**Robot vacuum for hard floors**

**Who and why**
- For students and renters in small flats who want the floor kept free of dust without effort.
- Sold online by a brand under its own label. Its returns come from robots that arrive broken, won't start or need setting up.

**Product**
- A round bump-and-go robot vacuum cleaner. It meets furniture, turns away and carries on. One button, no app, no map.

**Cleaning**
- Picks up dust, hair and crumbs from tile, wood and laminate.
- Reaches at least 10 mm past each side of its body, for skirting boards.
- Travels at 0.12 m/s or more.
- Holds at least 80 ml of dust.

**Size and power**
- Rigid body at most 280 mm across and 70 mm high, to pass under furniture.
- At most 650 g.
- Runs 75 minutes on a charge, drawing 3 W.
- Charges from a 5 V USB supply within 4 hours, and can't run while plugged in.

**Abuse**
- A hand leaning on the front of the top with 100 N; a thumb on the button with 50 N.
- A jammed drive must not damage it.
- Keeps its dust when turned upside down.
- No damage or loose parts after a 0.8 m drop in its carton.

**Care**
- Emptying the dust and cleaning the filter need no tools.
- The customer can change the battery with a household screwdriver.

**Business**
- 200,000 a year.
- Shelf price 30 dollars; packed factory cost at most 9 dollars.
- Safety to IEC 60335-2-2; battery transport to UN 38.3.

**Maker**
- A small-appliance firm with a toolroom, plastics presses, printing and hand assembly lines. Its suppliers cover sheet metal, turned and headed parts, die casting, rubber, springs, foam, motors, batteries and circuit boards.

The designer's answer:

**What the loads come to**

At 580 g the robot weighs 5.7 N, so ordinary running loads are tiny. Abuse sets the sizes. A 100 N hand over the front puts about 50 N on each wheel of a pair there. If the carton's padding gives 16 mm, a 0.8 m drop averages 800 / 16 = 50 g. Running at 3 W for 75 minutes takes 3.75 Wh.

**Turning away from a wall for 9 dollars**

The usual layout has two driven wheels, each with its own gearmotor, plus a bumper switch and a controller. It fits easily in 280 mm and steers better, but it adds a motor, a gearbox, sensors and firmware. The cost target counts against it.

I use one motor and a small two-wheel turret at the front, 98 mm from the centre. A vertical shaft drives the turret's axle through bevel gears, and the turret swivels freely on that same shaft. While the wheels can roll, the robot runs straight. When the body is blocked, one wheel slips on its axle and the shaft carries the turret round until it finds a free direction. Two free 29 mm wheels carry the rear. No wire crosses the swivel.

**The wheel that must slip**

The tyres are 18 mm in diameter and 30.5 mm apart. One wheel is pressed on a knurl. The other is held against a collar by a curved spring washer, 1.1 mm high when free and 0.6 mm when fitted. At 20 N/mm that is 10 N. I estimate that it slips at about 0.9 N of pull.

The turret carries a little over a third of the weight, so about 1 N per tyre. Rubber at a friction of 0.9 also lets go at 0.9 N. That leaves no margin between clutch and tyre, and dust lowers the tyre's grip. The spring must be made softer, so that the clutch lets go first, and this needs testing on dusty floors.

Under a hand midway between the wheels, the axle is most stressed where the fixed wheel's 2.5 mm seat begins: 50 N × 4.05 mm / 1.53 mm³ = 132 MPa. A hand straight over that wheel doubles this to 264 MPa, about where soft low-carbon steel yields. Heading hardens it; by how much must be measured, or the seat made thicker. Heading also forms the collar and steps without cutting, which suits the volume and the price.

**One motor for wheels and brushes**

A size 130 motor turns at about 8,000 rpm under load. A 12:32 crown stage and three 12:36 spur stages give 72:1 at the turret shaft, and the 18:12 bevel pair brings the wheels to 48:1. That is 167 rpm, or 0.157 m/s. The motor lies flat. Standing on the gearbox roof at 44.6 mm, its 25 mm can and end boss would reach 72 mm, over the height limit.

To reach the skirting I put a brush at each front corner, 80 mm from the centreline, with bristles 63 mm long from the axis. Separate brush motors would cost more. Instead, a take-off gear and an equal idler drive two round silicone belts in opposite directions, so both brushes sweep inward at about 158 rpm. A belt slips if a brush jams.

Motor torque of 1 mN m × 72, less gear friction, leaves about 45 mN m at the turret shaft. Wheels at the point of slipping need 1.8 N × 9 mm × 1.5 = 24 mN m. Two brushes at a hard 8 mN m each add about 23. That slightly exceeds the rating, but only while pushing at an obstacle. Stall torque is about 140.

All gears are moulded, and every mesh pairs acetal with nylon, because unlike plastics run together with less wear. Shafts run in greased plain holes, and the loose gears on fixed pins or a moulded post, with 0.2 mm of play; ball bearings would buy nothing at these loads.

**Keeping dust in when the air stops**

A plain slot into the bin would let dust fall out when the fan stops. The nozzle therefore narrows to a 25 mm wide throat and rises inside the bin to 42 mm above the floor. At an estimated 1.2 L/s, the 210 mm² throat gives 5.7 m/s, enough for dust and light crumbs.

After the robot has lain upside down, dust that fell onto the bin's cover would drop into an open riser as the robot is turned back. A silicone cap, stretched round the riser's top, closes it with a 0.3 mm tongue hinged at the back. Upside down, the tongue would sag open by about 0.9 mm under its own weight, so it is moulded to point 2 mm below the rim and stays shut. There it lies 0.1 mm from the cap's sides, too close for steel between them, so it is moulded joined to the cap all round and a die cuts it free on three sides. The air must lift it 6 mm to leave 210 mm² free. I estimate that this takes 35 Pa; what that costs of the 5.7 m/s is to be tested.

Air then turns down through a felt filter into a 60 mm impeller under the rear of the bin, and leaves at the back. A 3 mm foam ring, squeezed to 2 mm, seals the bin to the fan.

A bin removed from below would have to be opened with the robot upside down. This one lifts out of the top, under a magnetic lid. Two catches hook about 0.9 mm under the shell, so the bin doesn't depend on the magnets. Bin, cover and filter frame are polypropylene, which bends at the clips and washes clean.

**A battery the customer can change**

A glued pouch cell would be flatter but can't be changed at home. One 18650 cell holds 3.7 V × 1.2 Ah = 4.4 Wh. It lies across the body behind a hatch with a tongue and one cross-head screw, and its lead has a plug that pulls out with it. The protection circuit comes on the cell.

**Body and tools**

Base and shell are ABS, 1.8 mm thick. Polypropylene is cheaper but shrinks about 1.5% against 0.5%: 3.8 mm against 1.3 mm over 250 mm, with more warping. Six columns join the halves, and ribs run from the front pair to the turret to carry the leaning hand.

At 200,000 a year, steel moulds pay for themselves on even the small pieces. Walls have about 1° of draft. Blades of the mould form the clips of the turret cap and the bin cover, which saves slides there; the shell needs only one, for the exhaust.

**Wiring, assembly and service**

The board stands on the base, so the shell carries no wires. Short leads, gripped by forks or by the fan's cover, run to keyed plugs. Each motor has a resettable fuse, and a plug in the charging jack switches both motors off.

The gearbox is built first and screwed over the turret well. The turret, brush drives, rear wheels, fan and board follow. The robot is tried open, then closed with six screws from below. Cell, hatch, brush hubs, bin and lid go on last. The brush hubs snap on.

**Check against the brief**

- Size: met; 250 mm across the rigid body and 62.8 mm high over the button.
- Mass: met by estimate, 580 g.
- Side reach: met; 143 − 125 = 18 mm.
- Turning away from furniture: not shown; it hangs on the softer clutch spring.
- Speed: met by calculation, 0.157 m/s; to be confirmed on the floor.
- Run time at 3 W: met by calculation; 4.4 Wh / 3 W = 88 minutes with a new cell.
- Dust volume: met, about 100 ml below the riser's top.
- Pick-up: to be tested. Rice and grit are likely to stay behind. Crumbs taller than the 3 mm gap under the nozzle can't get in: missed until its front edge is raised or notched.
- Charging: 1.2 Ah / 0.4 A = 3 hours plus the final taper; to be tested. No running while plugged in: met.
- 100 N lean: not shown for the axle, which must stand 264 MPa; shell, turret housing, gearbox case, base and ribs are to be tested. 50 N on the button: the switch and the board under it are to be tested.
- Jammed drive: to be tested. Bevel teeth see about 50 MPa until the fuse trips, near the limit of damp nylon; if they yield, the pinion needs wider teeth or a stronger plastic.
- Upside down: to be tested. The catches hold the bin, and the riser's flap, moulded 2 mm past shut against a sag of 0.9 mm, keeps out dust that has fallen onto the cover. The lid hangs on its magnets alone.
- Carton drop: to be tested. The packing, not designed yet, must press on the lid, whose 42 g pull with 20 N at the average 50 g and about twice that at the peak.
- Emptying, filter and battery access: met.
- IEC 60335-2-2 and UN 38.3: to be tested.
- Volume: met in the choice of processes.
- Cost: not costed. The single drive motor, the absence of a controller, headed shafts and plain bearings serve it; the edge sensors and the riser's flap count against it.

Other weak spots: there is no stair sensor, so the robot can drive off a landing and fall on someone below. Before release, edge sensors in the base must stop it, whichever way it travels; they add to the board and the cost. This need is missed, and the model has no such sensors. Still to be worked out are how many it takes and where they sit, so that one looks over the edge in time from every side; their windows, leads and circuit; and how they read dark and shiny floors. The brush hubs clear the floor by 2 mm, so rugs and sills stop the robot; whether that will do is still to be asked of the buyer. The fan draws about 0.52 A on a full cell through a 0.6 A fuse. At 40 °C such a fuse holds about a sixth less, 0.5 A, so the fan may cut out in a hot room. It needs a fuse that holds more yet still trips at the 1.3 A stall, or a motor that draws less; this is to be tested on a full cell.

design.py (build123d, millimetres) builds the pieces and their assembly, and ends with product, the parts list, where each made piece names the folder of its shop programs. Its other words: bodies: what moves as one, the first standing still; joins: how the copies of a body hold; joints: a tree, each at 0 in the pose drawn; after: joints that move first; holds_by: the pair that keeps a setting, or hand, or load; flexible: thin and springy; stops: copies that meet at the end of a range; couples: gears, screws, belts and cables; rolls: how it runs on the floor; cables: drawn only; order: each copy with the way it comes from, and how far; show: about six seconds of the product at work; set: formed after fitting; comes_out: pulls right out; along: threaded on before the wire is fixed; in_place: wound, tied or threaded where it sits; limbs: a latch, tab or flap that bends as part of its piece; yearly: how many are made in a year; spec: the ratings, loads, sizes and flows of such a product; turn: leaves its place by turning; drives: what moves each axis. Part 1 of 3:

FILE: design.py
"""Round bump-and-go robot vacuum cleaner. It stands on its wheels; the front is -y."""
from functools import cache
from math import acos, atan, atan2, cos, degrees, hypot, pi, radians, sin, sqrt, tan

from build123d import *


# Body
BODY_R, WALL = 125, 1.8
DRAFT, SHUT_OFF = 1, 3  # degrees: on walls, and on faces where the mould halves meet
TOP, SHOULDER = 62, 9  # height and top edge
PAN = 8  # floor clearance
PAN_TOP, PAN_R, SKIRT = PAN + WALL, BODY_R - WALL - 0.4, PAN + 0.4
CEILING = TOP - WALL
NOTCH_ANGLES, NOTCH_W, NOTCH_R = (-10, 190), 7.5, 120
RIM_ARCS = ((-5, 83), (102, 83), (229, 26), (285, 26))  # start and sweep of the pan's rim
SHELL_SCREWS = [(s * x, y) for x, y in ((114.5, 2.5), (55, -98), (55, 100)) for s in (1, -1)]
SCREW_WELL_D, SCREW_SEAT, COLUMN_TOP = 7.4, 15.5, 37
BOSS_D, PILOT_D, CLEAR_D, LUG_R = 5.4, 2.1, 2.9, 3.2  # for tapping screws of 2.6
SMALL_PILOT_D, SMALL_CLEAR_D, FINE_PILOT_D = 1.75, 2.5, 1.35  # for tapping screws of 2.2 and 1.7
MOP_AT, MOP_SIZE = (0, 46.5), (125, 13)
SPRUE_AT, LABEL_AT, LABEL_D, FILM = (0, 20), (0, 94), 8, 0.2
SLOT_X, SLOT_Y, SLOT_R, SLOT_BOW, NOZZLE_Z = 29.2, 1.4, 4.9, 2.5, 3

# Battery bay
HATCH_X0, HATCH_X1, HATCH_Y, HATCH_W = -49, 40, -39, 25.4
HATCH_SCREW_X, EAR_W, FINGER_X, EAR_TOP = 44, 11, 54, 12.8
HATCH_SLOT_X, TONGUE_W, HATCH_BOSS_TOP = -44.6, 12, EAR_TOP + 8
BAY_X0, BAY_X1, BAY_W, BAY_TOP = -43.5, 37.5, 21, 36.2  # the leads and their connector lie over the cell
CELL_D, CELL_L, CELL_X, CELL_Z = 18.4, 69, -33.7, 20.4  # IEC 18650, 68 to 70 long with its protection board
END_PAD_T, CONNECTOR_X, LEAD_HOLE_X, CELL_FORK = 3, -24, 21, (33.5, HATCH_Y)

# Rear wheels
REAR_X, REAR_Y, REAR_D, REAR_W = 91.5, 46.5, 29, 8
POCKET_W, POCKET_L, SEAT_L, REAR_PIN_D, REAR_PIN_L = 15, 37, 25, 2.5, 24
REAR_Z = REAR_D / 2
BARB_X, BARB_W, BARB_Z, BARB_ROOT = 11.3, 2.2, REAR_Z - 0.9, PAN + 0.9

# Turret: x of its pieces lies along the axle
TURRET, TURRET_ANGLE = (0, -98), 80
WELL_R, WELL_RIM, WELL_TOP = 21.5, 6.8, 24.4
TYRE_D, TYRE_W, TRACK, RIM_R = 18, 4.5, 30.5, 6.4
AXLE_Z, AXLE_END = TYRE_D / 2, 17.5
AXLE_BODY_D, AXLE_D, WHEEL_SEAT_D, AXLE_SEAT_X = 3.5, 3, 2.5, 8  # the axle's steps, and where its bearings begin
CAP_R, CAP_FLAT, CAP_HORN, CAP_Z, CAP_T = 18.5, 11, 13, 2.5, 1.5
CAP_SCREWS, CAP_SEAT = [(8, 7.7), (-8, -7.7)], 5.5
CLIP_Y, CLIP_WINDOW = 12.5, (8, 4.2)
CARRIER_TOP, CUP_TOP, CLIP_Z = 21.6, 16.4, AXLE_Z + CAP_T + 0.25
THRUST_WASHER = (4.3, 9, 0.8)  # ISO 7089 M4
BEVEL_M, BEVEL_WHEEL, BEVEL_PINION, BEVEL_SHIFT = 0.7, 18, 12, 0.15
BEVEL_WHEEL_R, BEVEL_WHEEL_BACK, BEVEL_PINION_R, BEVEL_PINION_BACK = 6.6, 6.4, 4.7, 6.9
BEVEL_PINION_SEAT, BEVEL_WHEEL_SEAT = (4.3, AXLE_SEAT_X - 0.2), (2.6, CUP_TOP - AXLE_Z - 0.2)  # from where their axes cross
WHEEL_IN, WHEEL_STOP = (TRACK - TYRE_W) / 2, CAP_FLAT + 0.2
CLUTCH_L, COLLAR_D, COLLAR_T, RIVET_D, RIVET_HEAD = 2.5, 5, 1.2, 2, (2.8, 0.6)
CLUTCH_STOP, SMALL_WASHER = WHEEL_IN + CLUTCH_L + 0.6, (2.2, 5, 0.3)  # the shoulder that an ISO 7089 M2 washer is riveted on

# Gearbox: its origin is the take-off shaft, its x runs through the gear pins to the motor
MODULE, PRESSURE, BACKLASH, SHIFT = 0.5, radians(20), 0.1, 0.3
PINION, WHEEL, CROWN, TAKE_OFF = 12, 36, 32, 24
CENTRES = MODULE * (PINION + WHEEL) / 2
BOX_ANGLE, MAIN_ANGLE, IDLER_ANGLE = 20, 220, 160
BOX_WALL, BOX_DRAFT, BOX_SPLIT, BOX_ROOF = 1.6, 3, 33.5, 43
BOX_FLOOR, BOX_TOP, BOX_BOSS_Z = WELL_TOP + BOX_WALL, BOX_ROOF + BOX_WALL, BOX_SPLIT - 7.4
BOX_MOUNTS, BOX_SCREWS = [(8, 16.6), (24, -16.6), (-25.4, -4)], [(-6, 16.6), (-9, -23.8), (48, 16.6), (48, -16.6)]
BOX_PEGS, PEG_D = [(-25.4, 4), (26, 16.6)], 2.6
MOTOR_X, MOTOR_L, MOTOR_D, MOTOR_FLATS, MOTOR_SHAFT = 38.5, 25, 20, 15, 9.5  # motor size 130
CROWN_Z, SECOND_Z, THIRD_Z, MAIN_Z, FACE, PINION_FACE = 28, 31.5, 35.2, 38.9, 3, 4
SLEEVE_TOP, SPIGOT_D, MAIN_D, MAIN_SEAT_D, MAIN_COLLAR_D = 33.1, 7.6, 4, 2.5, 6
MAIN_COLLAR = (SLEEVE_TOP + 0.3, SLEEVE_TOP + 1.3)
TAKE_OFF_SEAT_D, TAKE_OFF_JOURNAL_D = 2.2, 3
PIN_D, PIN_L, PIN_Z, PIN_SEAT_D = 2, 16, 25.4, 2.05  # the gear pins are shut in between case and cover
MOTOR_PINION_L, CROWN_R = 6.2, 9.2
MAIN_Z0, MAIN_Z1, TAKE_OFF_Z0, TAKE_OFF_Z1 = AXLE_Z + BEVEL_WHEEL_SEAT[0], 45, 31, 52.4
PRESS, RUN = 0.04, 0.2  # on the diameter: interference of a hub under its knurl, play of a greased plain bearing
TAKE_OFF_Z, BELT_Z, BELT_D, SMALL_PULLEY_R, PULLEY_R, PULLEY_TOP = 45.1, 50, 1.5, 4.5, 9.5, 52
IDLER_POST_D = 4.2

# Side brushes
BRUSH_X, BRUSH_Y, BRUSH_ANGLES, TUFTS = 80, -52, (0, 33), 4
DISH_R, DISH_TOP, TOWER_TOP = 25.5, 17, 46
HUB_R, HUB_FLARE_R, HUB_Z, HUB_FLOOR, HUB_TOP, HUB_DIMPLE_D = 13, 16, 2, 3.6, 14.6, 9
TUFT_D, TUFT_Z, TUFT_DEPTH, TUFT_MOUTH, TUFT_TIP = 3.2, 4.6, 6, 12.6, 63
TUFT_DROOP = 10  # degrees: a free tuft would end 3 to 6 below the floor
CATCH_DEPTH, DRILL_POINT = TUFT_MOUTH - 1.5, 118  # the smaller hole behind a tuft breaks into the hub's socket
SPINDLE_D, PULLEY_SEAT_D, SPINDLE_FLAT, JOURNAL_D = 4.8, 4, 1.65, 7
SQUARE, SQUARE_Z, PRONG_Z, CATCH_Z, CATCH_W, CATCH_HOLE_D = 4.4, 12.2, 5.7, 7.4, 1.75, 2.5  # the hub's snap coupling
THRUST_R, THRUST_Z = 4.6, DISH_TOP - 1.4  # the spindle's collar

# Fan: x and y of its pieces are turned by FAN_ANGLE, the duct runs along their y
FAN, FAN_ANGLE, IMPELLER_R, IMPELLER_Z, BLADES, SPOKES = (0, 62), 30, 30, 20, 14, 8
FAN_MOTOR_D, FAN_MOTOR_Z, FAN_MOTOR_TOP, MOTOR_EAR_R, MOTOR_EAR_Z = 24.4, 10.6, 22.9, 18.5, 15  # motor size 300
FAN_WALL, VOLUTE_TOP, INLET_Z, INLET_D, DUCT_END = 1.6, 28, 32.5, 30, 119.8
FAN_SCREWS = [(-38, -4), (19, -38.4), (45, 24), (-12, 34.6)]
GASKET_D, GASKET_T, FAN_LEAD_Z = 42, 3, 12.4
VENT_W, VENT_H, VENT_Z, VENT_SLOTS, VENT_FLANGE = 32, 14, 20, 8, 1.3
VENT_PITCH = (VENT_W - 1.6) / VENT_SLOTS

# Bin and lid
BIN_X, BIN_Y0, BIN_STEP, BIN_Y1, BIN_WALL, BIN_ROOM = 50, -22, 19, 86, 1.4, 1.9
BIN_SHELF, BIN_FLANGE, BIN_TOP, RISER_TOP = 36.1, 50.5, 58.2, 42
THROAT_W, THROAT_Z = 25, 16  # the nozzle narrows to 210 mm2, where 1.2 L/s of air rise at 5.7 m/s
LATCH_X, LATCH_Y, LATCH_Z, LATCH_W = BIN_X + 1.4, 0, BIN_FLANGE - 0.25, 11
PINCH_X, PINCH_Y, PINCH_W, PINCH_T, PINCH_BARB = BIN_X + 2.5, 18, 14, 1.3, 1.4  # the two catches that keep the bin in
GRIP_X, GRIP_Y = BIN_X + 18, (-11, 33)  # the finger pockets beside them
FILTER_AT, FILTER_SIZE, FILTER_Z, FILTER_T, POCKET_TOP = (0, 60), (56, 36), 39.7, 2, 47
FRAME_FOOT, FRAME_TOP, GRIP_TOP, BEAD = FILTER_Z + 0.8 * FILTER_T, POCKET_TOP - 2, BIN_TOP - 0.8, 0.22
LID_AT, LID_R, DECK, COLLAR_Z = (0, 14), 80, 57.6, 46
LID_LUG_R, PINCH_Z = 7, COLLAR_Z - 0.3
MAGNETS = [(s * x, y) for x, y in ((61, 48), (22, -48)) for s in (1, -1)]
MAGNET_D, MAGNET_T, KEEPER_SEAT, KEEPER_FOOT = 6, 2, DECK - 1.7, DECK - 10.3

# Board and controls
BOARD_AT, BOARD_SIZE, BOARD_T, BOARD_TOP = (90, 19), (38, 64), 1.6, 49
BOARD_SCREWS, BOARD_REST, BOARD_POST_D, BOARD_THREAD = [(104.5, -8), (104.5, 12), (76, 20)], (91.5, 44), 7.2, 26
BUTTON_AT, BUTTON_D, BUTTON_STROKE, JACK_AT, LAMPS = (99, 22), 14, 2, (99, 37.5), [(97, -2.5), (99, 46.5)]
SWITCH_PINS, SWITCH_PITCH, SWITCH_ROWS = 3, 2, 5  # pins in each of its two rows
SWITCH_H, PLUNGER_TOP, BUTTON_FLANGE_R, BUTTON_Z = 7, 61.3, 8.4, CEILING - 1.5
CELL_PORT, DRIVE_PORT, FAN_PORT = (78, -13), (89, -13), (78, 51)  # mouths of the JST PH sockets
PH_PITCH, PH_DEPTH, PH_H, WIRE_D, LEAD_FORK = 2, 7.6, 4.8, 1.2, (99, -23)

CUT = Mode.SUBTRACT
FOOT = (Align.CENTER, Align.CENTER, Align.MIN)


def polar(r, angle):
    return r * cos(radians(angle)), r * sin(radians(angle))


MAIN_AT, IDLER_AT, SECOND_AT, CROWN_AT = polar(CENTRES, MAIN_ANGLE), polar(CENTRES, IDLER_ANGLE), (CENTRES, 0), (2 * CENTRES, 0)
BOX_PLACE = Pos(*TURRET) * Rot(Z=BOX_ANGLE) * Pos(-MAIN_AT[0], -MAIN_AT[1])
TURRET_PLACE = Pos(*TURRET) * Rot(Z=TURRET_ANGLE)
TUFT_PLACE = Pos(TUFT_MOUTH, 0, TUFT_Z) * Rot(Y=TUFT_DROOP)  # x runs out of a tuft's hole
FAN_PLACE = Pos(*FAN) * Rot(Z=FAN_ANGLE)
BRUSHES = [(BRUSH_X, BRUSH_Y), (-BRUSH_X, BRUSH_Y)]
REAR_WHEELS = [(REAR_X, REAR_Y), (-REAR_X, REAR_Y)]


def spot(place, x=0, y=0, z=0):
    """A point of a sub-assembly, in the product's frame."""
    return tuple(round(v, 4) for v in (place * Pos(x, y, z)).position)


BELT_SPAN = hypot(BRUSH_X - spot(BOX_PLACE)[0], BRUSH_Y - spot(BOX_PLACE)[1])
BELT_ANGLE = degrees(atan2(BRUSH_Y - spot(BOX_PLACE)[1], BRUSH_X - spot(BOX_PLACE)[0]))


# ---------------------------------------------------------------- sketches and features

def outline(*corners):
    """A closed sketch through (x, y) or (x, y, corner radius)."""
    with BuildSketch() as sketch:
        Polygon(*[c[:2] for c in corners], align=None)
        for x, y, radius in (c for c in corners if len(c) == 3):
            fillet(sketch.vertices().sort_by_distance((x, y, 0))[0], radius)
    return sketch.sketch


def panel(x0, x1, y0, y1, radius=0):
    return outline(*[(x, y, radius) if radius else (x, y) for x, y in ((x0, y0), (x1, y0), (x1, y1), (x0, y1))])


def pad(width, length, radius=0):
    return panel(-width / 2, width / 2, -length / 2, length / 2, radius)


def drafted(sketch, z0, z1, draft=DRAFT):
    """The sketch, drawn at z0 and narrowing toward z1."""
    solids = extrude(sketch, abs(z1 - z0), dir=(0, 0, 1 if z1 > z0 else -1), mode=Mode.PRIVATE).solids()
    if draft:
        solids = [s.draft(s.faces().sort_by(Axis.Z)[1:-1], Plane.XY, draft if z1 > z0 else -draft) for s in solids]
    return Part(solids).moved(Pos(Z=z0))


def prism(sketch, z0, z1, draft=DRAFT, mode=Mode.ADD):
    add(drafted(sketch, z0, z1, draft), mode=mode)


def turn(*corners, arc=360, mode=Mode.ADD):
    """A profile of (radius, z) revolved about z."""
    add(revolve(outline(*corners).moved(Plane.XZ.location), Axis.Z, arc, mode=Mode.PRIVATE), mode=mode)


def post(d, z0, z1, draft=0.6, mode=Mode.ADD):
    """A round boss or hole of diameter d at z0, narrowing toward z1."""
    turn((0, z0), (d / 2, z0), (d / 2 - abs(z1 - z0) * tan(radians(draft)), z1), (0, z1), mode=mode)


def bore(d, z0, z1, lead=0.3, land=None):
    """A hole from z0 to z1 with a lead-in at z0. It is straight, or only its last land is and the rest has draft."""
    way, r = 1 if z1 > z0 else -1, d / 2
    mouth = r if land is None else r + (abs(z1 - z0) - land) * tan(radians(0.6))
    turn((0, z0), (mouth + lead, z0), (mouth, z0 + way * lead), *([(r, z1 - way * land)] if land else []), (r, z1), (0, z1), mode=CUT)


def pilot(z0, z1, d=PILOT_D):
    """The cored hole for a tapping screw that enters at z0."""
    post(d + 0.08, z0, z1, 0.55, CUT)


def across(sketch, plane, width, mode=Mode.ADD):
    """A profile on an upright plane, extruded evenly to both sides."""
    add(extrude(sketch.moved(plane.location), width / 2, both=True, mode=Mode.PRIVATE), mode=mode)


# ---------------------------------------------------------------- gear teeth

def half_tooth(module, teeth, shift, r):
    """Half the angle that an involute tooth fills at radius r."""
    lean = acos(min(module * teeth / 2 * cos(PRESSURE) / r, 1))
    thick = module * (pi / 2 + 2 * shift * tan(PRESSURE)) - BACKLASH / 2
    return thick / (module * teeth) + tan(PRESSURE) - PRESSURE - tan(lean) + lean


def flank(module, teeth, shift, addendum=1, dedendum=1.25):
    """(radius, half angle) from root to tip: the root, then five points of the involute."""
    pitch = module * teeth / 2
    root, tip = pitch + module * (shift - dedendum), pitch + module * (shift + addendum)
    start = max(pitch * cos(PRESSURE), root + 0.15 * module)
    return [(r, half_tooth(module, teeth, shift, max(r, start))) for r in [root] + [start + (tip - start) * (k / 4) ** 1.5 for k in range(5)]]


@cache
def spur(teeth, shift, phase=0):
    """A spur gear's outline; with phase 0.5 a gap lies on x."""
    side = flank(MODULE, teeth, shift)
    with BuildSketch() as sketch:
        with BuildLine():
            for k in range(teeth):
                rise, fall, then = ([polar(r, 360 * (k + n + phase) / teeth + s * degrees(a)) for r, a in side] for n, s in ((0, -1), (0, 1), (1, -1)))
                Line(rise[0], rise[1])
                Spline(*rise[1:])
                Line(rise[-1], fall[-1])
                Spline(*fall[:0:-1])
                Polyline(fall[1], fall[0], then[0])
        make_face()
    return sketch.sketch


def meshing(toward, driver, teeth):
    """The turn of a wheel that stands in direction toward from a driver with a tooth on x."""
    return toward + 180 + 180 / teeth + toward * driver / teeth


def bevel_gap(teeth, mate, shift, z0, z1):
    """One tooth gap of a straight bevel gear with its apex at the origin, from z0 to z1."""
    cone, reach = atan(teeth / mate), BEVEL_M * hypot(teeth, mate) / 2
    virtual, sections = teeth / cos(cone), []
    for z in (z0, z1):
        sides = [[polar(r * cos(cone) * z / (reach * cos(cone) - (r - BEVEL_M * virtual / 2) * sin(cone)), s * degrees(pi / teeth - a / cos(cone)))
                  for r, a in flank(BEVEL_M, virtual, shift, 1.05, 1.2)] for s in (1, -1)]
        with BuildSketch(Plane.XY.offset(z)) as section:
            with BuildLine():
                for side in sides:
                    Spline(*side[1:])
                Polyline(sides[0][1], sides[0][0], sides[1][0], sides[1][1])
                Line(sides[0][-1], sides[1][-1])
            make_face()
        sections.append(section.sketch)
    return loft(sections, ruled=True, mode=Mode.PRIVATE)


def bevel_tip(teeth, mate, shift):
    """The slope, radius over z, of a bevel gear's face cone."""
    return tan(atan(teeth / mate) + atan(2 * (0.9 + shift) / hypot(teeth, mate)))


def crown_tooth(r, z_axis, z_root, z_tip):
    """The section of a crown gear's tooth at radius r, under a pinion whose axis lies at z_axis."""
    rolling = r * PINION / CROWN
    lean = acos(MODULE * PINION / 2 * cos(PRESSURE) / rolling)
    half = lambda z: pi * r / CROWN - rolling * half_tooth(MODULE, PINION, SHIFT, rolling) + (z_axis - z - rolling) * tan(lean) - 0.6 * BACKLASH
    return outline((-half(z_root), z_root), (half(z_root), z_root), (half(z_tip), z_tip), (-half(z_tip), z_tip)).moved(Plane.YZ.offset(r).location)


def belt_groove(radius, z):
    """The round-bottomed groove for a belt whose centre runs on radius."""
    root = radius - BELT_D / 2
    turn((root + 2, z - 1.2), (root, z - 0.65, 0.72), (root, z + 0.65, 0.72), (root + 2, z + 1.2), mode=CUT)


# ---------------------------------------------------------------- outlines that several pieces share

def slot_outline(by=0):
    """The suction nozzle: a straight back, round ends and a bowed front."""
    r, bow = SLOT_R + by, (SLOT_X ** 2 + SLOT_BOW ** 2) / (2 * SLOT_BOW)
    x, y = SLOT_X + r * SLOT_X / bow, SLOT_Y - r * (bow - SLOT_BOW) / bow
    with BuildSketch() as sketch:
        with BuildLine():
            Line((-SLOT_X, SLOT_Y + r), (SLOT_X, SLOT_Y + r))
            ThreePointArc((x, y), (0, SLOT_Y - SLOT_BOW - r), (-x, y))
            for s in (1, -1):
                ThreePointArc((s * SLOT_X, SLOT_Y + r), (s * (SLOT_X + r), SLOT_Y), (s * x, y))
        make_face()
    return sketch.sketch


def ear_outline(x1, width):
    return outline((HATCH_X1 - 2, -width / 2), (x1, -width / 2, width / 2 - 0.1), (x1, width / 2, width / 2 - 0.1), (HATCH_X1 - 2, width / 2))


def volute(by=0):
    """The fan's spiral chamber with its duct, which runs on past the body."""
    tongue = 14 - by, sqrt((33 + by) ** 2 - (16 - by) ** 2)
    with BuildSketch() as sketch:
        with BuildLine():
            ThreePointArc(tongue, (-2, 33 + by), (-35 - by, 0))
            ThreePointArc((-35 - by, 0), (3.5, -38.5 - by), (42 + by, 0))
            Polyline((42 + by, 0), (42 + by, 75), (14 - by, 75), tongue)
        make_face()
    return sketch.sketch


def beyond_duct(y):
    """All that lies behind y, in the fan's frame."""
    return drafted(panel(-60, 60, y, y + 60), PAN_TOP, TOP, 0).moved(FAN_PLACE.inverse())


def bin_outline(by=0, deep=False):
    x, back, r = BIN_X + by, (BIN_STEP if deep else BIN_Y1) + by, (6 if deep else 38) + by
    return outline((-x, BIN_Y0 - by, 8 + by), (x, BIN_Y0 - by, 8 + by), (x, back, r), (-x, back, r))


def filter_outline(by=0):
    return pad(FILTER_SIZE[0] + 2 * by, FILTER_SIZE[1] + 2 * by, 10 + by)


def box_outline(by=0):
    x0, x1, y0, y = -19.8 - by, MOTOR_X + MOTOR_L + 0.5 + by, -18.2 - by, 11 + by
    bend = by * tan(pi / 8)
    return outline((x0, y0, 9 + by), (0.8 + bend, y0, 6 + by), (8 + bend, -y, 6 - by), (x1, -y, 1 + by), (x1, y, 1 + by), (x0, y, 9 + by))


def box_ears(places):
    """The gearbox's joint face with an ear at each place."""
    with BuildSketch() as sketch:
        add(box_outline(BOX_WALL))
        for x, y in places:
            with Locations((x, y)):
                Circle(LUG_R)
            with Locations((x + 3, y) if x < -20 else (x, y - 3 if y > 0 else y + 3)):
                Rectangle(*((6, 2 * LUG_R) if x < -20 else (2 * LUG_R, 6)))
    return sketch.sketch


def cap_outline():
    with BuildSketch() as sketch:
        Circle(CAP_R)
        for s in (1, -1):
            add(outline((s * CAP_FLAT, -12), (s * CAP_HORN, -13.2), (s * 25, -13.2), (s * 25, 13.2), (s * CAP_HORN, 13.2), (s * CAP_FLAT, 12)), mode=CUT)
    return sketch.sketch


def gear_room(by=0):
    """The closed, greased room of the turret's bevel gears."""
    return pad(2 * (AXLE_SEAT_X + by), 2 * (BEVEL_WHEEL_R + 0.45 + by), 3.5 + by)


def axle_bearings():
    """Cuts the axle's two bearings into a half of the turret; they differ in size, so the halves close one way only."""
    for way, d in ((1, AXLE_D), (-1, AXLE_BODY_D)):
        with Locations((way * CAP_R / 2, 0, AXLE_Z)):
            Cylinder((d + RUN) / 2, CAP_R, rotation=(0, 90, 0), mode=CUT)


def clip_window():
    """The room under a clip of the turret cap."""
    width, depth = CLIP_WINDOW
    with BuildPart() as room:
        across(outline((CLIP_Y - depth, CAP_Z), (CLIP_Y, CAP_Z), (CLIP_Y - 0.1, CLIP_Z), (CLIP_Y - depth + 0.5, CLIP_Z)), Plane.YZ, width)
        prism(pad(width, 40), CAP_Z, CLIP_Z, SHUT_OFF, Mode.INTERSECT)
    return room.part


def latch_window():
    """The room over a barb of the bin cover."""
    x, top = LATCH_X, BIN_TOP + BIN_WALL
    with BuildPart() as room:
        across(outline((x - 1.2, LATCH_Z), (x, LATCH_Z), (x + 0.1, top), (x - 2.2, top)), Plane.XZ, LATCH_W)
        prism(pad(120, LATCH_W), top, LATCH_Z, SHUT_OFF, Mode.INTERSECT)
    return room.part.moved(Pos(Y=LATCH_Y))


def pinch_room():
    """The room over the barb of one of the bin's catches."""
    x = PINCH_X + PINCH_T
    with BuildPart() as room:
        across(outline((x, BIN_TOP), (x + 0.2, PINCH_Z), (x + PINCH_BARB, PINCH_Z), (x + PINCH_BARB + 0.8, BIN_TOP)), Plane.XZ, PINCH_W)
        prism(pad(140, PINCH_W), BIN_TOP, PINCH_Z, SHUT_OFF, Mode.INTERSECT)
    return room.part.moved(Pos(Y=PINCH_Y))


def funnel(by=0):
    """The nozzle's passage, which narrows upward to the throat, or its outside."""
    end, throat, lift = SLOT_X + SLOT_R, THROAT_W / 2 + by, 1.15 * by
    side = [(end, NOZZLE_Z), (end, NOZZLE_Z + 1 + lift), (throat, THROAT_Z + lift / 2, 4 - by), (throat - 0.3, RISER_TOP)]
    with BuildPart() as body:
        across(outline(*side, *[(-c[0], *c[1:]) for c in side[::-1]]), Plane.XZ, 30)
        prism(slot_outline(by - 1.7), NOZZLE_Z, RISER_TOP, 0.6, Mode.INTERSECT)
    return body.part


def pin_seat():
    """The slot through pan and hood that a rear wheel's pin goes up."""
    top = REAR_Z + REAR_PIN_D / 2
    with BuildPart() as seat:
        across(outline((-1.72, PAN), (1.72, PAN), (1.3, top, 1.26), (-1.3, top, 1.26)), Plane.YZ, SEAT_L + 1)
        prism(pad(SEAT_L + 0.6, 10), PAN, top + 1, SHUT_OFF, Mode.INTERSECT)
    return seat.part


def rib(start, end, top):
    """A rib that stands on the pan between two points."""
    run = Vector(end) - Vector(start)
    with Locations(Pos(*start) * Rot(Z=degrees(atan2(run.Y, run.X)))):
        prism(panel(0, run.length, -0.65, 0.65), PAN_TOP, top, 0.55)


def lead_fork(foot, wires):
    """Two prongs that grip wires which run along x, one over the other."""
    with PolarLocations(0, 2, 90):
        prism(panel(0.55, 1.95, -1.5, 1.5), foot, foot + 2.4 + wires * (WIRE_D + 0.1), 0.55)


def vent_window(by=0, y1=BODY_R + 2):
    """The exhaust opening, which widens outward from the duct's end."""
    grow = (y1 - DUCT_END) * tan(radians(DRAFT)) + by
    return drafted(pad(VENT_W + 2 * grow, VENT_H + 2 * grow, 2 + grow), y1, DUCT_END).moved(Pos(Z=VENT_Z) * Rot(X=-90))


def hood(by=0):
    """A rear wheel's pocket, or its outside."""
    half, top = POCKET_L / 2 + by, REAR_D + 2.5 + by
    with BuildPart() as body:
        across(outline((-half - 1, PAN), (half + 1, PAN), (half - 0.6, top, 14 + by), (0.6 - half, top, 14 + by)), Plane.YZ, 30)
        prism(pad(POCKET_W + 2 * by, 2 * half, 1 + by), PAN, top + 1, mode=Mode.INTERSECT)
    return body.part


def shell_body(inset=0):
    """The upper shell's outer form with its two notches, or the room inside it."""
    top, lean = TOP - inset, tan(radians(DRAFT))
    with BuildPart() as body:
        turn((0, SKIRT), (BODY_R - inset, SKIRT), (BODY_R - inset - (top - SKIRT) * lean, top, SHOULDER - inset), (0, top))
        grow = (TOP - SKIRT) * lean + inset
        with Locations(*[Rot(Z=a) for a in NOTCH_ANGLES]):
            prism(panel(NOTCH_R - grow, BODY_R + 10, -NOTCH_W / 2 - grow, NOTCH_W / 2 + grow, 0.6 + grow), TOP, SKIRT, mode=CUT)
    return body.part


# ---------------------------------------------------------------- body

def fan_chamber():
    """The spiral wall with its screw bosses and the slot for the motor's leads."""
    with BuildPart() as wall:
        prism(volute(FAN_WALL + 0.2), PAN_TOP, VOLUTE_TOP, 0.6)
        with Locations(*FAN_SCREWS):
            post(BOSS_D + 0.4, PAN_TOP, VOLUTE_TOP)
        prism(volute(), VOLUTE_TOP, PAN_TOP, 0.6, CUT)
        with Locations(*FAN_SCREWS):
            pilot(VOLUTE_TOP, PAN_TOP + 1)
        with Locations(FAN_PLACE.inverse()):
            prism(panel(-60, 60, DUCT_END - 0.2, DUCT_END + 60), VOLUTE_TOP, PAN_TOP, 0.6, CUT)
        with Locations(Rot(Z=-FAN_ANGLE)):
            prism(panel(36, 48, -2.2, 2.2), VOLUTE_TOP, FAN_LEAD_Z - WIRE_D / 2, mode=CUT)
    return wall.part


def fan_motor_seat():
    """The ring that centres the fan motor, with two bosses for its cap."""
    r = FAN_MOTOR_D / 2
    with BuildPart() as seat:
        turn((r - 2, PAN_TOP), (r + 1.6, PAN_TOP), (r + 1.5, MOTOR_EAR_Z - 1.5), (r + 0.5, MOTOR_EAR_Z - 1.5), (r + 0.15, MOTOR_EAR_Z - 2), (r + 0.1, FAN_MOTOR_Z), (r - 2, FAN_MOTOR_Z))
        prism(panel(8, 16, -3.6, 3.6), MOTOR_EAR_Z, PAN_TOP, mode=CUT)
        with Locations((0, MOTOR_EAR_R), (0, -MOTOR_EAR_R)):
            post(BOSS_D, PAN_TOP, MOTOR_EAR_Z)
    return seat.part


def make_base_pan():
    ledge, barbs = PAN_TOP + WALL, [(x + s * BARB_X, y) for x, y in REAR_WHEELS for s in (1, -1)]
    mounts = [spot(BOX_PLACE, *at)[:2] for at in BOX_MOUNTS]
    with BuildPart() as finger:  # rooted in a hollow of the plate, it springs 0.3 aside for a rear wheel's pin at 2% of strain
        across(outline((1.68, BARB_ROOT), (3.1, BARB_ROOT), (2.54, BARB_ROOT + 0.35, 0.6), (2.2, BARB_Z), (0.95, BARB_Z), (0.95, BARB_Z - 0.2), (1.53, BARB_Z - 1.6)), Plane.YZ, BARB_W)
        prism(pad(BARB_W, 10), BARB_ROOT, BARB_Z, mode=Mode.INTERSECT)
    side, seat = BAY_W / 2 + 0.4, CELL_D / sqrt(2)
    with BuildPart() as saddle:
        across(outline((5.4, BAY_TOP), (5.6, CELL_Z + seat - 5.6), (side, CELL_Z + seat - side), (side, BAY_TOP)), Plane.YZ, 2)
        prism(pad(1.4, 2 * BAY_W), BAY_TOP, CELL_Z, 0.55, Mode.INTERSECT)
    with BuildPart() as pan:
        # Plate, notches and the rim that centres the shell
        turn((0, PAN), (PAN_R - 0.05, PAN, 1.2), (PAN_R, PAN_TOP), (0, PAN_TOP))
        with Locations(*[Rot(Z=a) for a in NOTCH_ANGLES]):
            prism(panel(NOTCH_R - WALL - 0.5, BODY_R + 5, -NOTCH_W / 2 - WALL - 0.5, NOTCH_W / 2 + WALL + 0.5, 1.5), PAN, PAN_TOP, mode=CUT)
        for start, sweep in RIM_ARCS:
            with Locations(Rot(Z=start)):
                turn((PAN_R - 1.6, PAN_TOP), (PAN_R - 0.2, PAN_TOP), (PAN_R - 0.4, PAN_TOP + 3), (PAN_R - 1.5, PAN_TOP + 3), arc=sweep)
        # Turret well, brush dishes with their towers, wheel hoods, battery bay, screw columns: outsides
        with Locations(TURRET):
            turn((0, WELL_RIM), (WELL_R + 1, WELL_RIM), (WELL_R + 1.2, PAN), (WELL_R + WALL, PAN), (WELL_R + WALL - 0.3, WELL_TOP, 2.6), (0, WELL_TOP))
        with Locations(*BRUSHES):
            turn((0, PAN_TOP), (DISH_R + 0.5, PAN_TOP), (21.7, 13.4), (20.6, DISH_TOP + WALL, 2), (5.4, DISH_TOP + WALL, 0.6), (5, TOWER_TOP - 3), (4.2, TOWER_TOP - 1.6), (4.1, TOWER_TOP), (0, TOWER_TOP))
        with Locations(*REAR_WHEELS):
            add(hood(WALL))
            with PolarLocations(0, 2):
                prism(panel(SEAT_L / 2 + 0.3, SEAT_L / 2 + 1.9, -1.2, 1.2), PAN_TOP, REAR_Z + 1.5)
        with Locations((0, HATCH_Y)):
            prism(panel(HATCH_X0 - WALL, HATCH_X1 + WALL, -HATCH_W / 2 - WALL, HATCH_W / 2 + WALL, 2), PAN_TOP, ledge)
            prism(panel(BAY_X0 - WALL, BAY_X1 + WALL, -BAY_W / 2 - WALL, BAY_W / 2 + WALL, 3), ledge, BAY_TOP + WALL)
            prism(ear_outline(FINGER_X + WALL, EAR_W + 1 + 2 * WALL), PAN_TOP, EAR_TOP + WALL)
        with Locations((HATCH_SCREW_X, HATCH_Y)):
            post(BOSS_D + 0.2, EAR_TOP, HATCH_BOSS_TOP)
        with Locations(*SHELL_SCREWS):
            turn((0, PAN_TOP), (5.3, PAN_TOP), (5.15, SCREW_SEAT + WALL, 1), (3.3, SCREW_SEAT + WALL), (3.05, COLUMN_TOP), (0, COLUMN_TOP))
        # Ribs carry a load on the shell from its front columns to the turret
        for start, end in ((TURRET, mounts[1]), (mounts[1], SHELL_SCREWS[2]), (TURRET, SHELL_SCREWS[3])):
            rib(start, end, WELL_TOP - 2.8)
        # Well, dishes, towers, hoods, bay and columns, hollowed from below
        with Locations(TURRET):
            turn((0, WELL_RIM), (WELL_R, WELL_RIM), (WELL_R - 0.3, WELL_TOP - WALL, 1), (0, WELL_TOP - WALL), mode=CUT)
            bore(SPIGOT_D + 0.15, WELL_TOP, WELL_TOP - WALL)
        with Locations(*BRUSHES):
            turn((0, PAN), (DISH_R, PAN), (20, 12.5), (19.1, DISH_TOP, 0.8), (JOURNAL_D / 2 + 0.4, DISH_TOP), (JOURNAL_D / 2 + 0.13, DISH_TOP + 0.3), (3.35, TOWER_TOP - 4), (SPINDLE_D / 2, TOWER_TOP - 2.6), (0, TOWER_TOP - 2.6), mode=CUT)
            post(SPINDLE_D + 0.2, TOWER_TOP - 3, TOWER_TOP, 0, CUT)
        with Locations(*REAR_WHEELS):
            add(hood(), mode=CUT)
            add(pin_seat(), mode=CUT)
        with Locations(*barbs), PolarLocations(0, 2):
            prism(panel(-1.9, 1.9, 1.25, 5), PAN_TOP, BARB_ROOT, 5, CUT)
            add(finger.part)
        with Locations((0, HATCH_Y)):
            prism(panel(HATCH_X0, HATCH_X1, -HATCH_W / 2, HATCH_W / 2, 0.8), PAN_TOP, PAN, -3, CUT)
            prism(panel(BAY_X0, BAY_X1, -BAY_W / 2, BAY_W / 2, 1.4), PAN_TOP, BAY_TOP, mode=CUT)
            prism(panel(BAY_X0 - 0.4, BAY_X1 + 0.4, -BAY_W / 2 - 0.4, BAY_W / 2 + 0.4, 1.8), PAN_TOP, PAN_TOP + 0.6, 45, CUT)
            prism(ear_outline(FINGER_X, EAR_W + 1), PAN, EAR_TOP, mode=CUT)
            prism(panel(HATCH_X0 - 4, BAY_X0 - WALL - 0.2, -TONGUE_W / 2 - 0.5, TONGUE_W / 2 + 0.5), ledge, PAN_TOP, mode=CUT)
            # Two saddles and an end stop for the cell, which leave a way for its leads, and the hole that these go up through
            with Locations((CELL_X + 22, 0), (CELL_X + CELL_L - 24, 0)), PolarLocations(0, 2):
                add(saddle.part)
            for s in (1, -1):
                prism(panel(CELL_X - 1.4, CELL_X + 0.1, *sorted((s * 5, s * side))), BAY_TOP, CELL_Z - 4, 0.55)
            with Locations((LEAD_HOLE_X, 0)):
                prism(pad(10, 9, 1), BAY_TOP + WALL, BAY_TOP, SHUT_OFF, CUT)
        with Locations(CELL_FORK):
            lead_fork(BAY_TOP + WALL, 3)
        with Locations((HATCH_SCREW_X, HATCH_Y)):
            pilot(EAR_TOP, HATCH_BOSS_TOP)
        with Locations(*SHELL_SCREWS):
            turn((0, PAN), (SCREW_WELL_D / 2 + 0.2, PAN), (SCREW_WELL_D / 2, PAN + 0.4), (SCREW_WELL_D / 2 - 0.15, SCREW_SEAT), (CLEAR_D / 2 + 0.18, SCREW_SEAT), (CLEAR_D / 2, COLUMN_TOP), (0, COLUMN_TOP), mode=CUT)
        # Opening for the nozzle with its lead-in, recess for a mop's hook tape, dimple round the gate
        prism(slot_outline(0.4), PAN_TOP, PAN, 3, CUT)
        prism(slot_outline(1.15), PAN_TOP, PAN + 0.2, 30, CUT)
        with Locations(MOP_AT):
            prism(pad(*MOP_SIZE, 1), PAN, PAN + 0.4, 20, CUT)
        with Locations(SPRUE_AT):
            post(6.6, PAN, PAN + 0.5, 50, CUT)
            post(2.6, PAN + 0.5, WELL_RIM, 0)
        # Gearbox posts, the fork that grips the drive motor's leads, the frame that sets the bin, and the fan's chamber
        for x, y in mounts:
            foot = WELL_TOP if hypot(x - TURRET[0], y - TURRET[1]) < WELL_R else PAN_TOP
            with Locations((x, y)):
                post(BOSS_D + 0.4, foot, BOX_SPLIT - BOX_WALL)
                pilot(BOX_SPLIT - BOX_WALL, foot)
        with Locations(LEAD_FORK):
            lead_fork(PAN_TOP, 2)
        with BuildPart(mode=Mode.PRIVATE) as frame:
            prism(bin_outline(1.1, deep=True), PAN_TOP, PAN_TOP + 2.5)
            prism(bin_outline(-0.1, deep=True), PAN_TOP + 2.5, PAN_TOP, 4, CUT)
            for y in (BIN_STEP, BIN_Y0):
                prism(panel(-38, 38, y - 4, y + 4), PAN_TOP + 3, PAN_TOP, mode=CUT)
        add(frame.part)
        with Locations(FAN_PLACE):
            add(fan_chamber())
        with Locations(FAN):
            add(fan_motor_seat())
        with Locations((FAN[0], FAN[1] + MOTOR_EAR_R), (FAN[0], FAN[1] - MOTOR_EAR_R)):
            pilot(MOTOR_EAR_Z, PAN_TOP - 0.4, SMALL_PILOT_D)
        # The board stands on three posts, whose long screws bite low down, and on a rib under its jack
        with Locations(*BOARD_SCREWS):
            post(BOARD_POST_D, PAN_TOP, BOARD_TOP - BOARD_T)
            turn((0, BOARD_TOP), (2, BOARD_TOP), (1.75, BOARD_THREAD + 1), (0, BOARD_THREAD), mode=CUT)
            pilot(BOARD_THREAD + 1, PAN_TOP + 1)
        with Locations(BOARD_REST):
            prism(pad(9, 1.4), REAR_D + 3.4, BOARD_TOP - BOARD_T, 0.55)
    return pan.part


def make_upper_shell():
    lift, lug = (LID_AT[0], LID_AT[1] + LID_R + 2), (LID_AT[0], LID_AT[1] - LID_R)
    pockets = lambda by: panel(-GRIP_X - by, GRIP_X + by, GRIP_Y[0] - by, GRIP_Y[1] + by, 8 + by)
    with BuildPart() as room:
        add(shell_body(WALL))
        # Backs of the lid's recess, the bin's collar and the finger pockets; bosses and ribs
        with Locations(LID_AT):
            turn((0, TOP), (LID_R + 0.5 + WALL, TOP), (LID_R + 0.3 + WALL, DECK - WALL, 2), (0, DECK - WALL), mode=CUT)
        with Locations(lift):
            post(20 + 2 * WALL, TOP, DECK - WALL, 20, CUT)
        with Locations(lug):
            post(2 * (LID_LUG_R + 0.5 + WALL), TOP, DECK - WALL, DRAFT, CUT)
        prism(bin_outline(BIN_ROOM + WALL), DECK, COLLAR_Z, mode=CUT)
        prism(bin_outline(BIN_ROOM + 1.6 + WALL), DECK, DECK - 4, 26, CUT)
        prism(pockets(WALL), DECK, COLLAR_Z, mode=CUT)
        with Locations(*MAGNETS):
            turn((0, DECK), (4.5, DECK), (4.4, KEEPER_SEAT - WALL), (BOSS_D / 2 + 0.1, KEEPER_SEAT - WALL), (BOSS_D / 2, KEEPER_FOOT), (0, KEEPER_FOOT), mode=CUT)
        with Locations(*SHELL_SCREWS):
            post(BOSS_D + 0.6, TOP, COLUMN_TOP, mode=CUT)
        for x, y in SHELL_SCREWS:
            with Locations(Rot(Z=degrees(atan2(y, x)))):
                prism(panel(hypot(x, y) + 1.6, BODY_R + 2, -0.7, 0.7), TOP, COLUMN_TOP + 4, 0.55, CUT)
    with BuildPart() as shell:
        add(shell_body())
        add(room.part, mode=CUT)
        # Lid recess with its finger dish and the bay for the lid's lug; bin opening with its lead-in, pockets, and notches for latches and catches
        with Locations(LID_AT):
            turn((0, TOP), (LID_R + 0.5, TOP), (LID_R + 0.3, DECK, 0.6), (0, DECK), mode=CUT)
        with Locations(lift):
            post(20, TOP, DECK, 20, CUT)
        with Locations(lug):
            post(2 * (LID_LUG_R + 0.5), TOP, DECK, 2, CUT)
        prism(bin_outline(BIN_ROOM), DECK, COLLAR_Z, mode=CUT)
        prism(bin_outline(BIN_ROOM + 1.6), DECK, DECK - 4, 26, CUT)
        prism(pockets(0), DECK, COLLAR_Z + WALL, mode=CUT)
        edge = PINCH_X + PINCH_T + 0.55
        prism(panel(-edge, edge, LATCH_Y - LATCH_W / 2 - 1.5, PINCH_Y + PINCH_W / 2 + 1.5, 1), COLLAR_Z + WALL, COLLAR_Z, SHUT_OFF, CUT)
        # The seam of the dummy bumper, from notch to notch
        with Locations(Rot(Z=NOTCH_ANGLES[1])):
            turn((107.4, TOP), (108.6, TOP), (108.4, TOP - 0.5), (107.6, TOP - 0.5), arc=360 + NOTCH_ANGLES[0] - NOTCH_ANGLES[1], mode=CUT)
        with Locations(*[Rot(Z=a) for a in NOTCH_ANGLES]):
            prism(panel(107.3, NOTCH_R, -0.6, 0.6), TOP, TOP - 0.5, 20, CUT)
        # Screw holes, and openings for button, jack, lamps and exhaust
        with Locations(*MAGNETS):
            post(5.6, DECK, KEEPER_SEAT, 2, CUT)
            pilot(KEEPER_SEAT, KEEPER_FOOT)
        with Locations(*SHELL_SCREWS):
            pilot(COLUMN_TOP, CEILING - 0.2)
        for at, d in ((BUTTON_AT, BUTTON_D + 1), (JACK_AT, 6), *[(lamp, 3.8) for lamp in LAMPS]):
            with Locations(at):
                turn((0, TOP), (d / 2 + 0.3, TOP), (d / 2, TOP - 0.3), (d / 2, CEILING + 0.7), (d / 2 + 0.6, CEILING), (0, CEILING), mode=CUT)
        add(vent_window(), mode=CUT)
    return shell.part


def make_lid():
    with BuildPart() as lid:
        turn((0, CEILING), (LID_R, CEILING), (LID_R - 0.1, TOP, 1), (0, TOP))
        turn((LID_R - 4.1, CEILING), (LID_R - 3, CEILING), (LID_R - 3.05, DECK), (LID_R - 4.05, DECK))
        # The lug lets the lid sink in at one angle only, with each magnet over its keeper
        with Locations((0, -LID_R)):
            turn((0, CEILING), (LID_LUG_R, CEILING), (LID_LUG_R - 0.1, TOP, 1), (0, TOP))
            with Locations(Rot(Z=180)):
                turn((LID_LUG_R - 1.4, CEILING), (LID_LUG_R - 0.3, CEILING), (LID_LUG_R - 0.6, DECK + 0.2), (LID_LUG_R - 1.35, DECK + 0.2), arc=180)
        # A low ring holds the bin down on its gasket
        turn((33, CEILING), (34.1, CEILING), (34.05, BIN_TOP + BIN_WALL), (33.05, BIN_TOP + BIN_WALL))
        with Locations(*[(x - LID_AT[0], y - LID_AT[1]) for x, y in MAGNETS]):
            post(MAGNET_D + 2.4, CEILING, DECK + 0.1, 1)
            bore(MAGNET_D + 0.1, DECK + 0.1, CEILING, 0.2)
    return lid.part


def make_hatch():
    gap = 0.3
    with BuildPart() as hatch:
        prism(panel(HATCH_X0 + gap, HATCH_X1 - gap, gap - HATCH_W / 2, HATCH_W / 2 - gap, 0.6), PAN_TOP, PAN)
        prism(ear_outline(HATCH_SCREW_X + EAR_W / 2, EAR_W), PAN_TOP, PAN)
        with Locations((HATCH_SCREW_X, 0)):
            post(9, PAN_TOP, EAR_TOP, 2)
            post(5.8, PAN, EAR_TOP - 1.6, 2, CUT)
            post(CLEAR_D, PAN, EAR_TOP, 0, CUT)
        prism(panel(HATCH_SLOT_X - 1.1, HATCH_SLOT_X + 1.1, -9, 9), PAN, PAN_TOP, mode=CUT)
        # The tongue that hooks over the pan, and two stiffening ribs
        across(outline((HATCH_X0 + gap, PAN_TOP), (HATCH_X0 + 2.2, PAN_TOP), (HATCH_X0 + 1.8, PAN_TOP + 1.6), (HATCH_X0 - 1.6, PAN_TOP + 1.6), (HATCH_X0 - 1.8, PAN_TOP + 0.6), (HATCH_X0 - 1, PAN_TOP + 0.15), (HATCH_X0 + gap, PAN_TOP + 0.15)), Plane.XZ, TONGUE_W)
        for y in (8.5, -9.6):
            prism(panel(BAY_X0 + 3, BAY_X1 - 3, y, y + 1.1), PAN_TOP, PAN_TOP + 2)
    return hatch.part


def make_round_label():
    with BuildPart() as label:
        Cylinder(LABEL_D / 2, FILM, align=FOOT)
    return label.part


def make_hatch_label():
    with BuildPart() as label:
        with BuildSketch():
            with BuildLine():
                Line((0, -5.5), (0, 8))
                ThreePointArc((0, 8), (-4.2, 3), (-5.2, -2.5))
                ThreePointArc((-5.2, -2.5), (-3, -6.4), (0, -5.5))
            make_face()
        extrude(amount=FILM)
    return label.part


def make_cell_pad():
    with BuildPart() as foam:
        extrude(pad(50, 10, 1), 2)
    return foam.part


def make_end_pad():  # takes up the spread in the cell's length
    with BuildPart() as foam:
        extrude(pad(12, 14, 1), END_PAD_T)
    return foam.part


def make_exhaust_grille():
    with BuildPart() as grille:
        # Built lying: z is outward from the duct's end
        prism(pad(VENT_W + 4, VENT_H + 4, 2), VENT_FLANGE, 0.1)
        prism(pad(VENT_W - 0.1, VENT_H - 0.1, 2), VENT_FLANGE, 6, 0.6)
        add(shell_body().moved(Pos(Z=-DUCT_END) * Rot(X=90) * Pos(Z=-VENT_Z)), mode=Mode.INTERSECT)
        with GridLocations(VENT_PITCH, 0, VENT_SLOTS, 1):
            prism(pad(VENT_PITCH - 1.2, VENT_H - 3, 0.6), 0, 6, mode=CUT)
    return grille.part


def make_rear_wheel():
    r, w, hub = REAR_D / 2, REAR_W / 2, POCKET_W / 2 - 0.45
    with BuildPart() as wheel:
        half = [(0, hub), (2.5, hub), (2.7, 0.8), (r - 1.8, 0.8), (r - 1.7, w), (r - 0.08, w, 0.6)]
        turn(*half, (r, 0), *[(c[0], -c[1], *c[2:]) for c in half[::-1]])
        with PolarLocations(0, 5):
            for s in (1, -1):
                prism(panel(2, r - 1, -0.55, 0.55), 0, s * (w - 0.8))
        for s in (1, -1):
            bore(REAR_PIN_D + RUN, s * hub, 0, land=1.4)
    return wheel.part


# ---------------------------------------------------------------- turret

def make_turret_carrier():
    plate, roof = AXLE_Z + CAP_T, CUP_TOP + CAP_T
    with BuildPart() as carrier:
        prism(cap_outline(), plate, AXLE_Z, 0)
        # The cup over the bevel wheel, the hub on the main shaft, axle seats and screw bosses
        prism(gear_room(CAP_T), plate, roof)
        post(MAIN_D + 3.6, roof, CARRIER_TOP)
        prism(pad(2 * CAP_FLAT, 6), plate, plate + 1.8, 0)
        with Locations(*CAP_SCREWS):
            post(4.4, plate, 15.4)
        prism(gear_room(), AXLE_Z, CUP_TOP, 0.6, CUT)
        bore(MAIN_D + RUN, CARRIER_TOP, CUP_TOP)
        axle_bearings()
        with Locations(*CAP_SCREWS):
            pilot(AXLE_Z, 14.4, FINE_PILOT_D)
        with PolarLocations(0, 2):
            prism(panel(-4.2, 4.2, CLIP_Y - 0.3, CLIP_Y + 2.2), AXLE_Z, plate, 0, CUT)
    return carrier.part


def make_turret_cap():
    plate, tip = CAP_Z + CAP_T, CLIP_Z + 1.9
    with BuildPart() as clip:
        across(outline((CLIP_Y, CAP_Z), (CLIP_Y + 1.15, CAP_Z), (CLIP_Y + 1.05, tip), (CLIP_Y + 0.1, tip), (CLIP_Y - 0.7, CLIP_Z + 0.4), (CLIP_Y - 0.7, CLIP_Z), (CLIP_Y - 0.1, CLIP_Z)), Plane.YZ, CLIP_WINDOW[0])
        prism(pad(CLIP_WINDOW[0], 40), CAP_Z, tip, SHUT_OFF, Mode.INTERSECT)
    with BuildPart() as cap:
        prism(cap_outline(), plate, CAP_Z, 0)
        # The wall that shuts the gears in, with the axle's seats
        prism(gear_room(1.2), plate, AXLE_Z, 0.6)
        prism(pad(2 * CAP_FLAT, 6), plate, AXLE_Z, 0.6)
        prism(gear_room(), AXLE_Z, plate, 0.6, CUT)
        with PolarLocations(0, 2):
            # Skirt and clip
            with Locations(Rot(Z=50)):
                turn((CAP_R - 1.3, plate), (CAP_R, plate), (CAP_R - 0.1, plate + 3), (CAP_R - 1.2, plate + 3), arc=80)
            add(clip.part)
            add(clip_window(), mode=CUT)
        with Locations(*CAP_SCREWS):
            post(5.7, plate, AXLE_Z)
            turn((0, CAP_Z), (2.1, CAP_Z), (1.8, CAP_Z + 0.3), (1.75, CAP_SEAT), (1, CAP_SEAT), (0.95, AXLE_Z), (0, AXLE_Z), mode=CUT)
        axle_bearings()
    return cap.part


def wheel_rim():
    """A turret wheel's rim, inner face on z = 0: the ridge keeps the tyre on."""
    turn((RIM_R - 1.2, 0), (RIM_R, 0), (RIM_R + 0.6, TYRE_W / 2), (RIM_R, TYRE_W), (RIM_R - 1.2, TYRE_W), (RIM_R - 1.3, CLUTCH_L), (0, CLUTCH_L), (0, 1), (RIM_R - 1.3, 1))


def make_drive_wheel():
    hub = WHEEL_STOP - WHEEL_IN
    with BuildPart() as wheel:
        wheel_rim()
        turn((0, hub), (2.4, hub), (2.6, 1), (2.6, CLUTCH_L), (2.5, TYRE_W), (0, TYRE_W))
        bore(WHEEL_SEAT_D - PRESS, hub, TYRE_W, 0.1)
    return wheel.part


def make_slip_wheel():
    with BuildPart() as wheel:
        wheel_rim()
        post(COLLAR_D + 0.8, 1, 0, 2)
        bore(AXLE_D + RUN, 0, CLUTCH_L, 0.15)
    return wheel.part


def make_tyre():
    """Its bore is 5% under the rim's size, so that it grips by its stretch."""
    r, seat = TYRE_D / 2, RIM_R - 0.3
    with BuildPart() as tyre:
        turn((seat, 0), (r, 0, 1.7), (r, TYRE_W, 1.7), (seat, TYRE_W), (seat + 0.6, TYRE_W / 2))
    return tyre.part


def shaft_profile(z0, *steps):
    """A stepped shaft with chamfered ends, from z0; each step is a diameter and the z where it ends."""
    corners = [(d / 2, z) for (d, z1), start in zip(steps, (z0, *(z for _, z in steps))) for z in (start, z1)]
    (r0, _), (r1, z1) = corners[0], corners[-1]
    return [(0, z0), (r0 - 0.25, z0), (r0, z0 + 0.3), *corners[1:-1], (r1, z1 - 0.3), (r1 - 0.25, z1), (0, z1)]


# Each gear and wheel is pressed up to a shoulder, and each knurl is thinner than the bores that pass over it
RIVET_FOOT = -CLUTCH_STOP - SMALL_WASHER[2]
AXLE_STEPS = [(RIVET_D, -CLUTCH_STOP), (AXLE_D, -WHEEL_IN), (COLLAR_D, COLLAR_T - WHEEL_IN), (AXLE_BODY_D, BEVEL_PINION_SEAT[0]), (AXLE_D, WHEEL_STOP), (WHEEL_SEAT_D, AXLE_END)]
MAIN_PROFILE = shaft_profile(MAIN_Z0, (MAIN_SEAT_D, AXLE_Z + BEVEL_WHEEL_SEAT[1]), (MAIN_D, MAIN_COLLAR[0]), (MAIN_COLLAR_D, MAIN_COLLAR[1]), (MAIN_SEAT_D, MAIN_Z1))

TAKE_OFF_PROFILE = shaft_profile(TAKE_OFF_Z0, (PIN_D, THIRD_Z), (TAKE_OFF_SEAT_D, THIRD_Z + FACE + PINION_FACE), (TAKE_OFF_JOURNAL_D, TAKE_OFF_Z), (TAKE_OFF_SEAT_D, TAKE_OFF_Z1))


def make_axle():  # its short end is riveted over the washer that keeps the clutch spring on
    with BuildPart() as axle:
        turn(*shaft_profile(RIVET_FOOT - RIVET_HEAD[1], (RIVET_HEAD[0], RIVET_FOOT), *AXLE_STEPS))
    return axle.part


def make_bevel_wheel():
    slope, (low, high) = bevel_tip(BEVEL_WHEEL, BEVEL_PINION, -BEVEL_SHIFT), BEVEL_WHEEL_SEAT
    with BuildPart() as gear:
        turn((0, low), (2.2, low), (2.3, 4.2), (3.3, 4.2), (4.3, 4.3 / slope), (BEVEL_WHEEL_R, BEVEL_WHEEL_R / slope), (BEVEL_WHEEL_R, BEVEL_WHEEL_BACK), (3.3, BEVEL_WHEEL_BACK), (3.2, high), (0, high))
        gap = bevel_gap(BEVEL_WHEEL, BEVEL_PINION, -BEVEL_SHIFT, 2.3, 6.2)
        with PolarLocations(0, BEVEL_WHEEL):
            add(gap, mode=CUT)
        bore(MAIN_SEAT_D - PRESS, high, low, 0.3)
    return gear.part


def make_bevel_pinion():
    slope, (toe, end) = bevel_tip(BEVEL_PINION, BEVEL_WHEEL, BEVEL_SHIFT), BEVEL_PINION_SEAT
    with BuildPart() as gear:
        turn((0, toe), (toe * slope, toe), (BEVEL_PINION_R, BEVEL_PINION_R / slope), (BEVEL_PINION_R, BEVEL_PINION_BACK), (2.7, BEVEL_PINION_BACK), (2.6, end), (0, end))
        gap = bevel_gap(BEVEL_PINION, BEVEL_WHEEL, BEVEL_SHIFT, toe - 0.2, BEVEL_PINION_BACK + 0.2)
        with PolarLocations(0, BEVEL_PINION, 180 / BEVEL_PINION):
            add(gap, mode=CUT)
        bore(AXLE_D - PRESS, toe, end, 0.1)
    return gear.part


# ---------------------------------------------------------------- gearbox

def motor_seats():
    """Cuts the seats for the motor's front bush and end bell into a gearbox half."""
    for x, d in ((MOTOR_X - 1, 6.1), (MOTOR_X + MOTOR_L + 1, 10.1)):
        with Locations((x, 0, BOX_SPLIT)):
            Cylinder(d / 2, 4, rotation=(0, 90, 0), mode=CUT)


def make_gearbox_case():
    foot = CARRIER_TOP + THRUST_WASHER[2]
    with BuildPart() as case:
        prism(box_outline(BOX_WALL), BOX_SPLIT, WELL_TOP, BOX_DRAFT)
        prism(box_ears(BOX_MOUNTS + BOX_SCREWS + BOX_PEGS), BOX_SPLIT, BOX_SPLIT - BOX_WALL, 0)
        prism(box_outline(), BOX_SPLIT, BOX_FLOOR, BOX_DRAFT, CUT)
        prism(panel(MOTOR_X - 1.5, MOTOR_X, -11.5, 11.5), BOX_FLOOR, BOX_SPLIT, 0.6)
        motor_seats()
        with Locations(*BOX_SCREWS):
            post(BOSS_D, BOX_SPLIT, BOX_BOSS_Z)
            pilot(BOX_SPLIT, BOX_BOSS_Z)
        with Locations(*BOX_MOUNTS):
            post(CLEAR_D, BOX_SPLIT, BOX_SPLIT - BOX_WALL, 0, CUT)
        with Locations(*BOX_PEGS):
            bore(PEG_D + 0.06, BOX_SPLIT, BOX_SPLIT - BOX_WALL)
        # The main shaft's sleeve, whose spigot centres the case in the well
        with Locations(MAIN_AT):
            turn((0, foot), (SPIGOT_D / 2 - 0.3, foot), (SPIGOT_D / 2, foot + 0.3), (SPIGOT_D / 2, WELL_TOP), (3.7, BOX_FLOOR), (3.55, SLEEVE_TOP), (0, SLEEVE_TOP))
            bore(MAIN_D + RUN, SLEEVE_TOP, foot, 0.2, land=2.9)
        # The take-off shaft's bearing is open below, where the press backs the shaft up
        post(4.6, BOX_FLOOR, THIRD_Z - 0.2)
        bore(PIN_D + RUN, WELL_TOP, THIRD_Z - 0.2, land=2.9)
        for at, top in ((SECOND_AT, SECOND_Z), (CROWN_AT, CROWN_Z)):
            with Locations(at):
                post(4.5, BOX_FLOOR, top - 0.1)
                bore(PIN_SEAT_D, top - 0.1, PIN_Z, 0.2, land=min(2.9, top - PIN_Z - 0.5))
    return case.part
